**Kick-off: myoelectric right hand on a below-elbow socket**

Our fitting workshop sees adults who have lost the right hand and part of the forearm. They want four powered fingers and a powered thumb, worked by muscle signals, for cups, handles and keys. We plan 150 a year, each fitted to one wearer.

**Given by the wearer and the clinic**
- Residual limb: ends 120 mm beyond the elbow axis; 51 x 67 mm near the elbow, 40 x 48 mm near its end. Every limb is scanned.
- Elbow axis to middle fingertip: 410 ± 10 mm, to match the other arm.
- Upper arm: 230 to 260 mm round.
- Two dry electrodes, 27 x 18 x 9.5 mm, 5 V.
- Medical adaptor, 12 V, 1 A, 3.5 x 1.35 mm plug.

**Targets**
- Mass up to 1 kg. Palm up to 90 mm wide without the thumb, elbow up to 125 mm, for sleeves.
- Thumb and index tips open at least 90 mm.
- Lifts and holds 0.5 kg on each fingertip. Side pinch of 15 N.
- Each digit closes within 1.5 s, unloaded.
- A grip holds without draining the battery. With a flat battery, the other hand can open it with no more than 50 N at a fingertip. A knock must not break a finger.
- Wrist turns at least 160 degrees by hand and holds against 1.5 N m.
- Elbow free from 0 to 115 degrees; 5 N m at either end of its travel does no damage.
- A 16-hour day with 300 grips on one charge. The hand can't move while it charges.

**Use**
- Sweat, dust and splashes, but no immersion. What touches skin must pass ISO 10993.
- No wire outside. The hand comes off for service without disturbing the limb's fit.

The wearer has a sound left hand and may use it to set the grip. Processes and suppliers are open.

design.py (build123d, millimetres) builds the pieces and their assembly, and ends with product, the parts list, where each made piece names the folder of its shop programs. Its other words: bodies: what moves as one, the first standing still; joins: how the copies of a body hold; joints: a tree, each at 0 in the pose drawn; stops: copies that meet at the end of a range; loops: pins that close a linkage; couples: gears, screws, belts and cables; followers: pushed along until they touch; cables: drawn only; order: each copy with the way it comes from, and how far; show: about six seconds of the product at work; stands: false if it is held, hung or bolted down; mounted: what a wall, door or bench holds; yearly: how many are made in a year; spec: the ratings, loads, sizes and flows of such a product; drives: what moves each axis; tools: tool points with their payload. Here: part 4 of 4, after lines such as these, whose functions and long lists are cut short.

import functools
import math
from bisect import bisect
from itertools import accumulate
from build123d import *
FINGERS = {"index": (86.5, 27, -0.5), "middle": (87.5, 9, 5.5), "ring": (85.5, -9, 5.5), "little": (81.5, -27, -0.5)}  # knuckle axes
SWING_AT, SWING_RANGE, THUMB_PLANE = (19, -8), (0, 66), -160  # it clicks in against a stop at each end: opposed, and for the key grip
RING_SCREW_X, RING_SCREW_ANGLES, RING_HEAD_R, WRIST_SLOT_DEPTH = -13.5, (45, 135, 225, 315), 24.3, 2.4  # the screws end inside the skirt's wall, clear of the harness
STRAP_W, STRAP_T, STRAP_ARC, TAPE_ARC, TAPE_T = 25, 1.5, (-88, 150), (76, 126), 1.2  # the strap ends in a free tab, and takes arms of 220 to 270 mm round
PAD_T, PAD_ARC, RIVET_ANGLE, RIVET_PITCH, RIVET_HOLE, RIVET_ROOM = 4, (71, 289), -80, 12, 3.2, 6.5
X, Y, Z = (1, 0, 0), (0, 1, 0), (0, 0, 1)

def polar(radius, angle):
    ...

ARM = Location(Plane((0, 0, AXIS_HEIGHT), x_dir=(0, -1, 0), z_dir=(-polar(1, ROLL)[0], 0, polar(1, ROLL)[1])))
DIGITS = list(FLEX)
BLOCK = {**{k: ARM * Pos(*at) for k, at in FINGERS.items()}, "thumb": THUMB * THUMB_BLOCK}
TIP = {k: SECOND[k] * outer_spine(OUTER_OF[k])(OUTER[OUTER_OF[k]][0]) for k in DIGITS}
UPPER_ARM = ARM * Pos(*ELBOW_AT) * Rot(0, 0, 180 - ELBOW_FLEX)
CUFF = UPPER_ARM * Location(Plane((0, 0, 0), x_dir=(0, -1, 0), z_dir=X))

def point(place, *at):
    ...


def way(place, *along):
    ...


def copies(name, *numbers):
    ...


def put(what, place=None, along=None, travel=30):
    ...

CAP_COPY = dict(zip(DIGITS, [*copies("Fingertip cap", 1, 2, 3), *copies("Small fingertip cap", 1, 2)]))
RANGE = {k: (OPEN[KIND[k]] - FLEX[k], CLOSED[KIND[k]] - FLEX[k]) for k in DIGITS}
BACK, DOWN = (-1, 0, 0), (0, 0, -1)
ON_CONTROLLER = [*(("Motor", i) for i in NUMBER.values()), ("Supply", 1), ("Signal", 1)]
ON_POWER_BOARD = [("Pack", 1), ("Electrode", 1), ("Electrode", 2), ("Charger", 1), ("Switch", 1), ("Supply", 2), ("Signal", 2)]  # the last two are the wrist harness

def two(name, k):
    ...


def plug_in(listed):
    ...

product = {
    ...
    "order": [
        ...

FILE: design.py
        {"group": "power board", "steps": [put("Power board-1"), put([f"{kind} socket-{i}" for kind, i in ON_POWER_BOARD], ARM, X, 10),
                                           *plug_in(ON_POWER_BOARD)]},  # held before the wrist's mouth, with the hand beside it on its service coil; the other leads have 40 of slack for it, which then lies behind the well
        {"group": "back", "steps": [put("Back cover-1"), put(copies("Small insert", 1, 2, 3), ARM, DOWN, 10)]},
        {"group": "hand", "steps": [
            put("Chassis-1"), put("@swivel", ARM, (0, 1, -1), 50), put("Swing pin-1", ARM, BACK, 60), put(["Plunger-1", "Plunger ball-1"], ARM, BACK, 20), put("Swing stop-1", ARM, BACK, 22),
            put("@hub", ARM, BACK, 10), put(copies("Hub screw", 1, 2, 3), ARM, BACK, 30), put("Friction ring-1", ARM, BACK, 20), put("@collar", ARM, BACK, 20),
            *(put(f"{name}-1", ARM, BACK, 15) for name in ("Keyed washer", "Wrist spring", "Wrist nut")),
            put("@controller", ARM, Z, 20), put(copies("Board screw", 1, 2, 3, 4), ARM, Z, 15), put("Palm cover-1", ARM, DOWN, 40),
            *(step for k in FINGERS for step in (put(f"@{k}", ARM, Z, 30), put(two("Block screw", k), ARM, Z, 20))),
            put("@thumb", BLOCK["thumb"], Z, 30), put(two("Block screw", "thumb"), BLOCK["thumb"], Z, 20), put("Thumb hood-1", BLOCK["thumb"], (-1, 0, 2), 30), put("Hood screw-1", BLOCK["thumb"], Z, 25),
            *plug_in(ON_CONTROLLER),  # the harness's other two plugs hang out of the cable bush
            put("@back", ARM, Z, 40), put(copies("Cover screw", 1, 2, 3), ARM, DOWN, 25)]},
        {"group": "liner", "steps": [put("Inner socket-1"), *(put(f"{name}-{i}", ARM, out, 15) for i, out in ((1, Z), (2, DOWN)) for name in ("Large insert", "Electrode", "Electrode seal", "Electrode pad"))]},
        *({"group": f"hinge {i}", "steps": [put(f"Hinge plate-{i}"), put(f"Stop pin-{i}", ARM, into, 10)]} for i, into in ((1, DOWN), (2, Z))),
        {"group": "rocker", "steps": [put("Power switch-1"), put("Switch cover-1", ARM, DOWN, 10)]},
        {"group": "pack", "steps": [put("Battery-1"), put("Pack plug-2", ARM, Y, 10)]},
        {"group": "hatch", "steps": [put("Battery hatch-1"), put("Battery foam-1", ARM, Y, 10)]},
        {"group": "cuff", "steps": [
            put("Cuff-1"), put(copies("Large insert", 3, 4), ARM, Z, 10), put(copies("Large insert", 5, 6), ARM, DOWN, 10), put("Hook tape-1", CUFF, (*polar(1, sum(TAPE_ARC) / 2), 0), 10),
            put("Cuff strap-1", CUFF, X, 50), *(put(copy, CUFF, (*polar(1, RIVET_ANGLE), 0), 10) for copy in copies("Rivet", 1, 2)), put("Cuff pad-1", CUFF, Z, 35)]},
        put("Forearm shell-1"), put(copies("Small insert", 4, 5), ARM, (0, -1, 0), 15), put("@rocker", ARM, DOWN, 25), put(["Charging socket-1", "Charging contacts-1"], ARM, (0, -1, 0), 25),
        put("Socket nut-1", ARM, Y, 17), put("Socket cap-1", ARM, (0, -1, 0), 10), put("@pack", ARM, (0, -1, 0), 50), put("@hatch", ARM, (0, -1, 0), 15), put(copies("Hatch screw", 1, 2), ARM, (0, -1, 0), 15),
        *(step for i, out, into in ((1, Z, DOWN), (2, DOWN, Z)) for step in (put(f"@hinge {i}", ARM, out, 10), put(f"Elbow pivot-{i}", ARM, into, 15))),
        put("@liner", ARM, BACK, 150), put("Hinge screw-1", ARM, Z, 15), put("Hinge screw-2", ARM, DOWN, 15),
        *(step for i, out in ((1, Z), (2, DOWN)) for step in (put(f"Wave spring-{i}", ARM, out, 10), put(f"Side link-{i}", ARM, out, 10), put(f"Elbow cap-{i}", ARM, out, 10),
                                                                put(f"Elbow screw-{i}", ARM, out, 12))),
        put("@cuff", UPPER_ARM, X, 40), put(copies("Link screw", 1, 2), ARM, Z, 10), put(copies("Link screw", 3, 4), ARM, DOWN, 10),
        put(copies("Power board insert", 1, 2), ARM, X, 25), put("@power board", ARM, X, 25), put(copies("Power board screw", 1, 2), ARM, X, 25),
        put("@hand", ARM, X, 25), *(put(f"Arm screw-{i}", ARM, (0, *polar(1, a)), 12) for i, a in enumerate(RING_SCREW_ANGLES, 1))],
    "show": [
        {"move": {f"{k} knuckle": RANGE[k][0] for k in DIGITS}, "seconds": 0.5},
        {"move": {"index knuckle": 29, "middle knuckle": 27, "ring knuckle": 50, "little knuckle": 60, "thumb knuckle": -8}, "seconds": 1.1},
        {"move": {f"{k} knuckle": 0 for k in DIGITS}, "seconds": 0.9},
        {"move": {"thumb swing": SWING_RANGE[1], "wrist": -60, "elbow": 110}, "seconds": 1.5},
        {"move": {"index knuckle": 35, "middle knuckle": 50, "ring knuckle": 58, "little knuckle": 66}, "seconds": 0.9},
        {"move": {"thumb knuckle": 13}, "seconds": 0.5},
        {"move": {f"{k} knuckle": 0 for k in DIGITS}, "seconds": 0.9},
        {"move": {"thumb swing": 0, "wrist": 0, "elbow": 0}, "seconds": 1.5}],
    "stands": False,
    "mounted": ["Inner socket-1"],  # on the wearer's limb
    "spec": {"grams": 830, "volts": 7.4,
             "loads": [{"on": CAP_COPY[k], "newtons": 15, "way": way(TIP[k], *Z), "at": point(TIP[k], 10, 0, -5)} for k in ("index", "thumb")]},  # the thumb's key pinch; a finger presses 10 N at its tip and 20 N wrapped round a handle
}
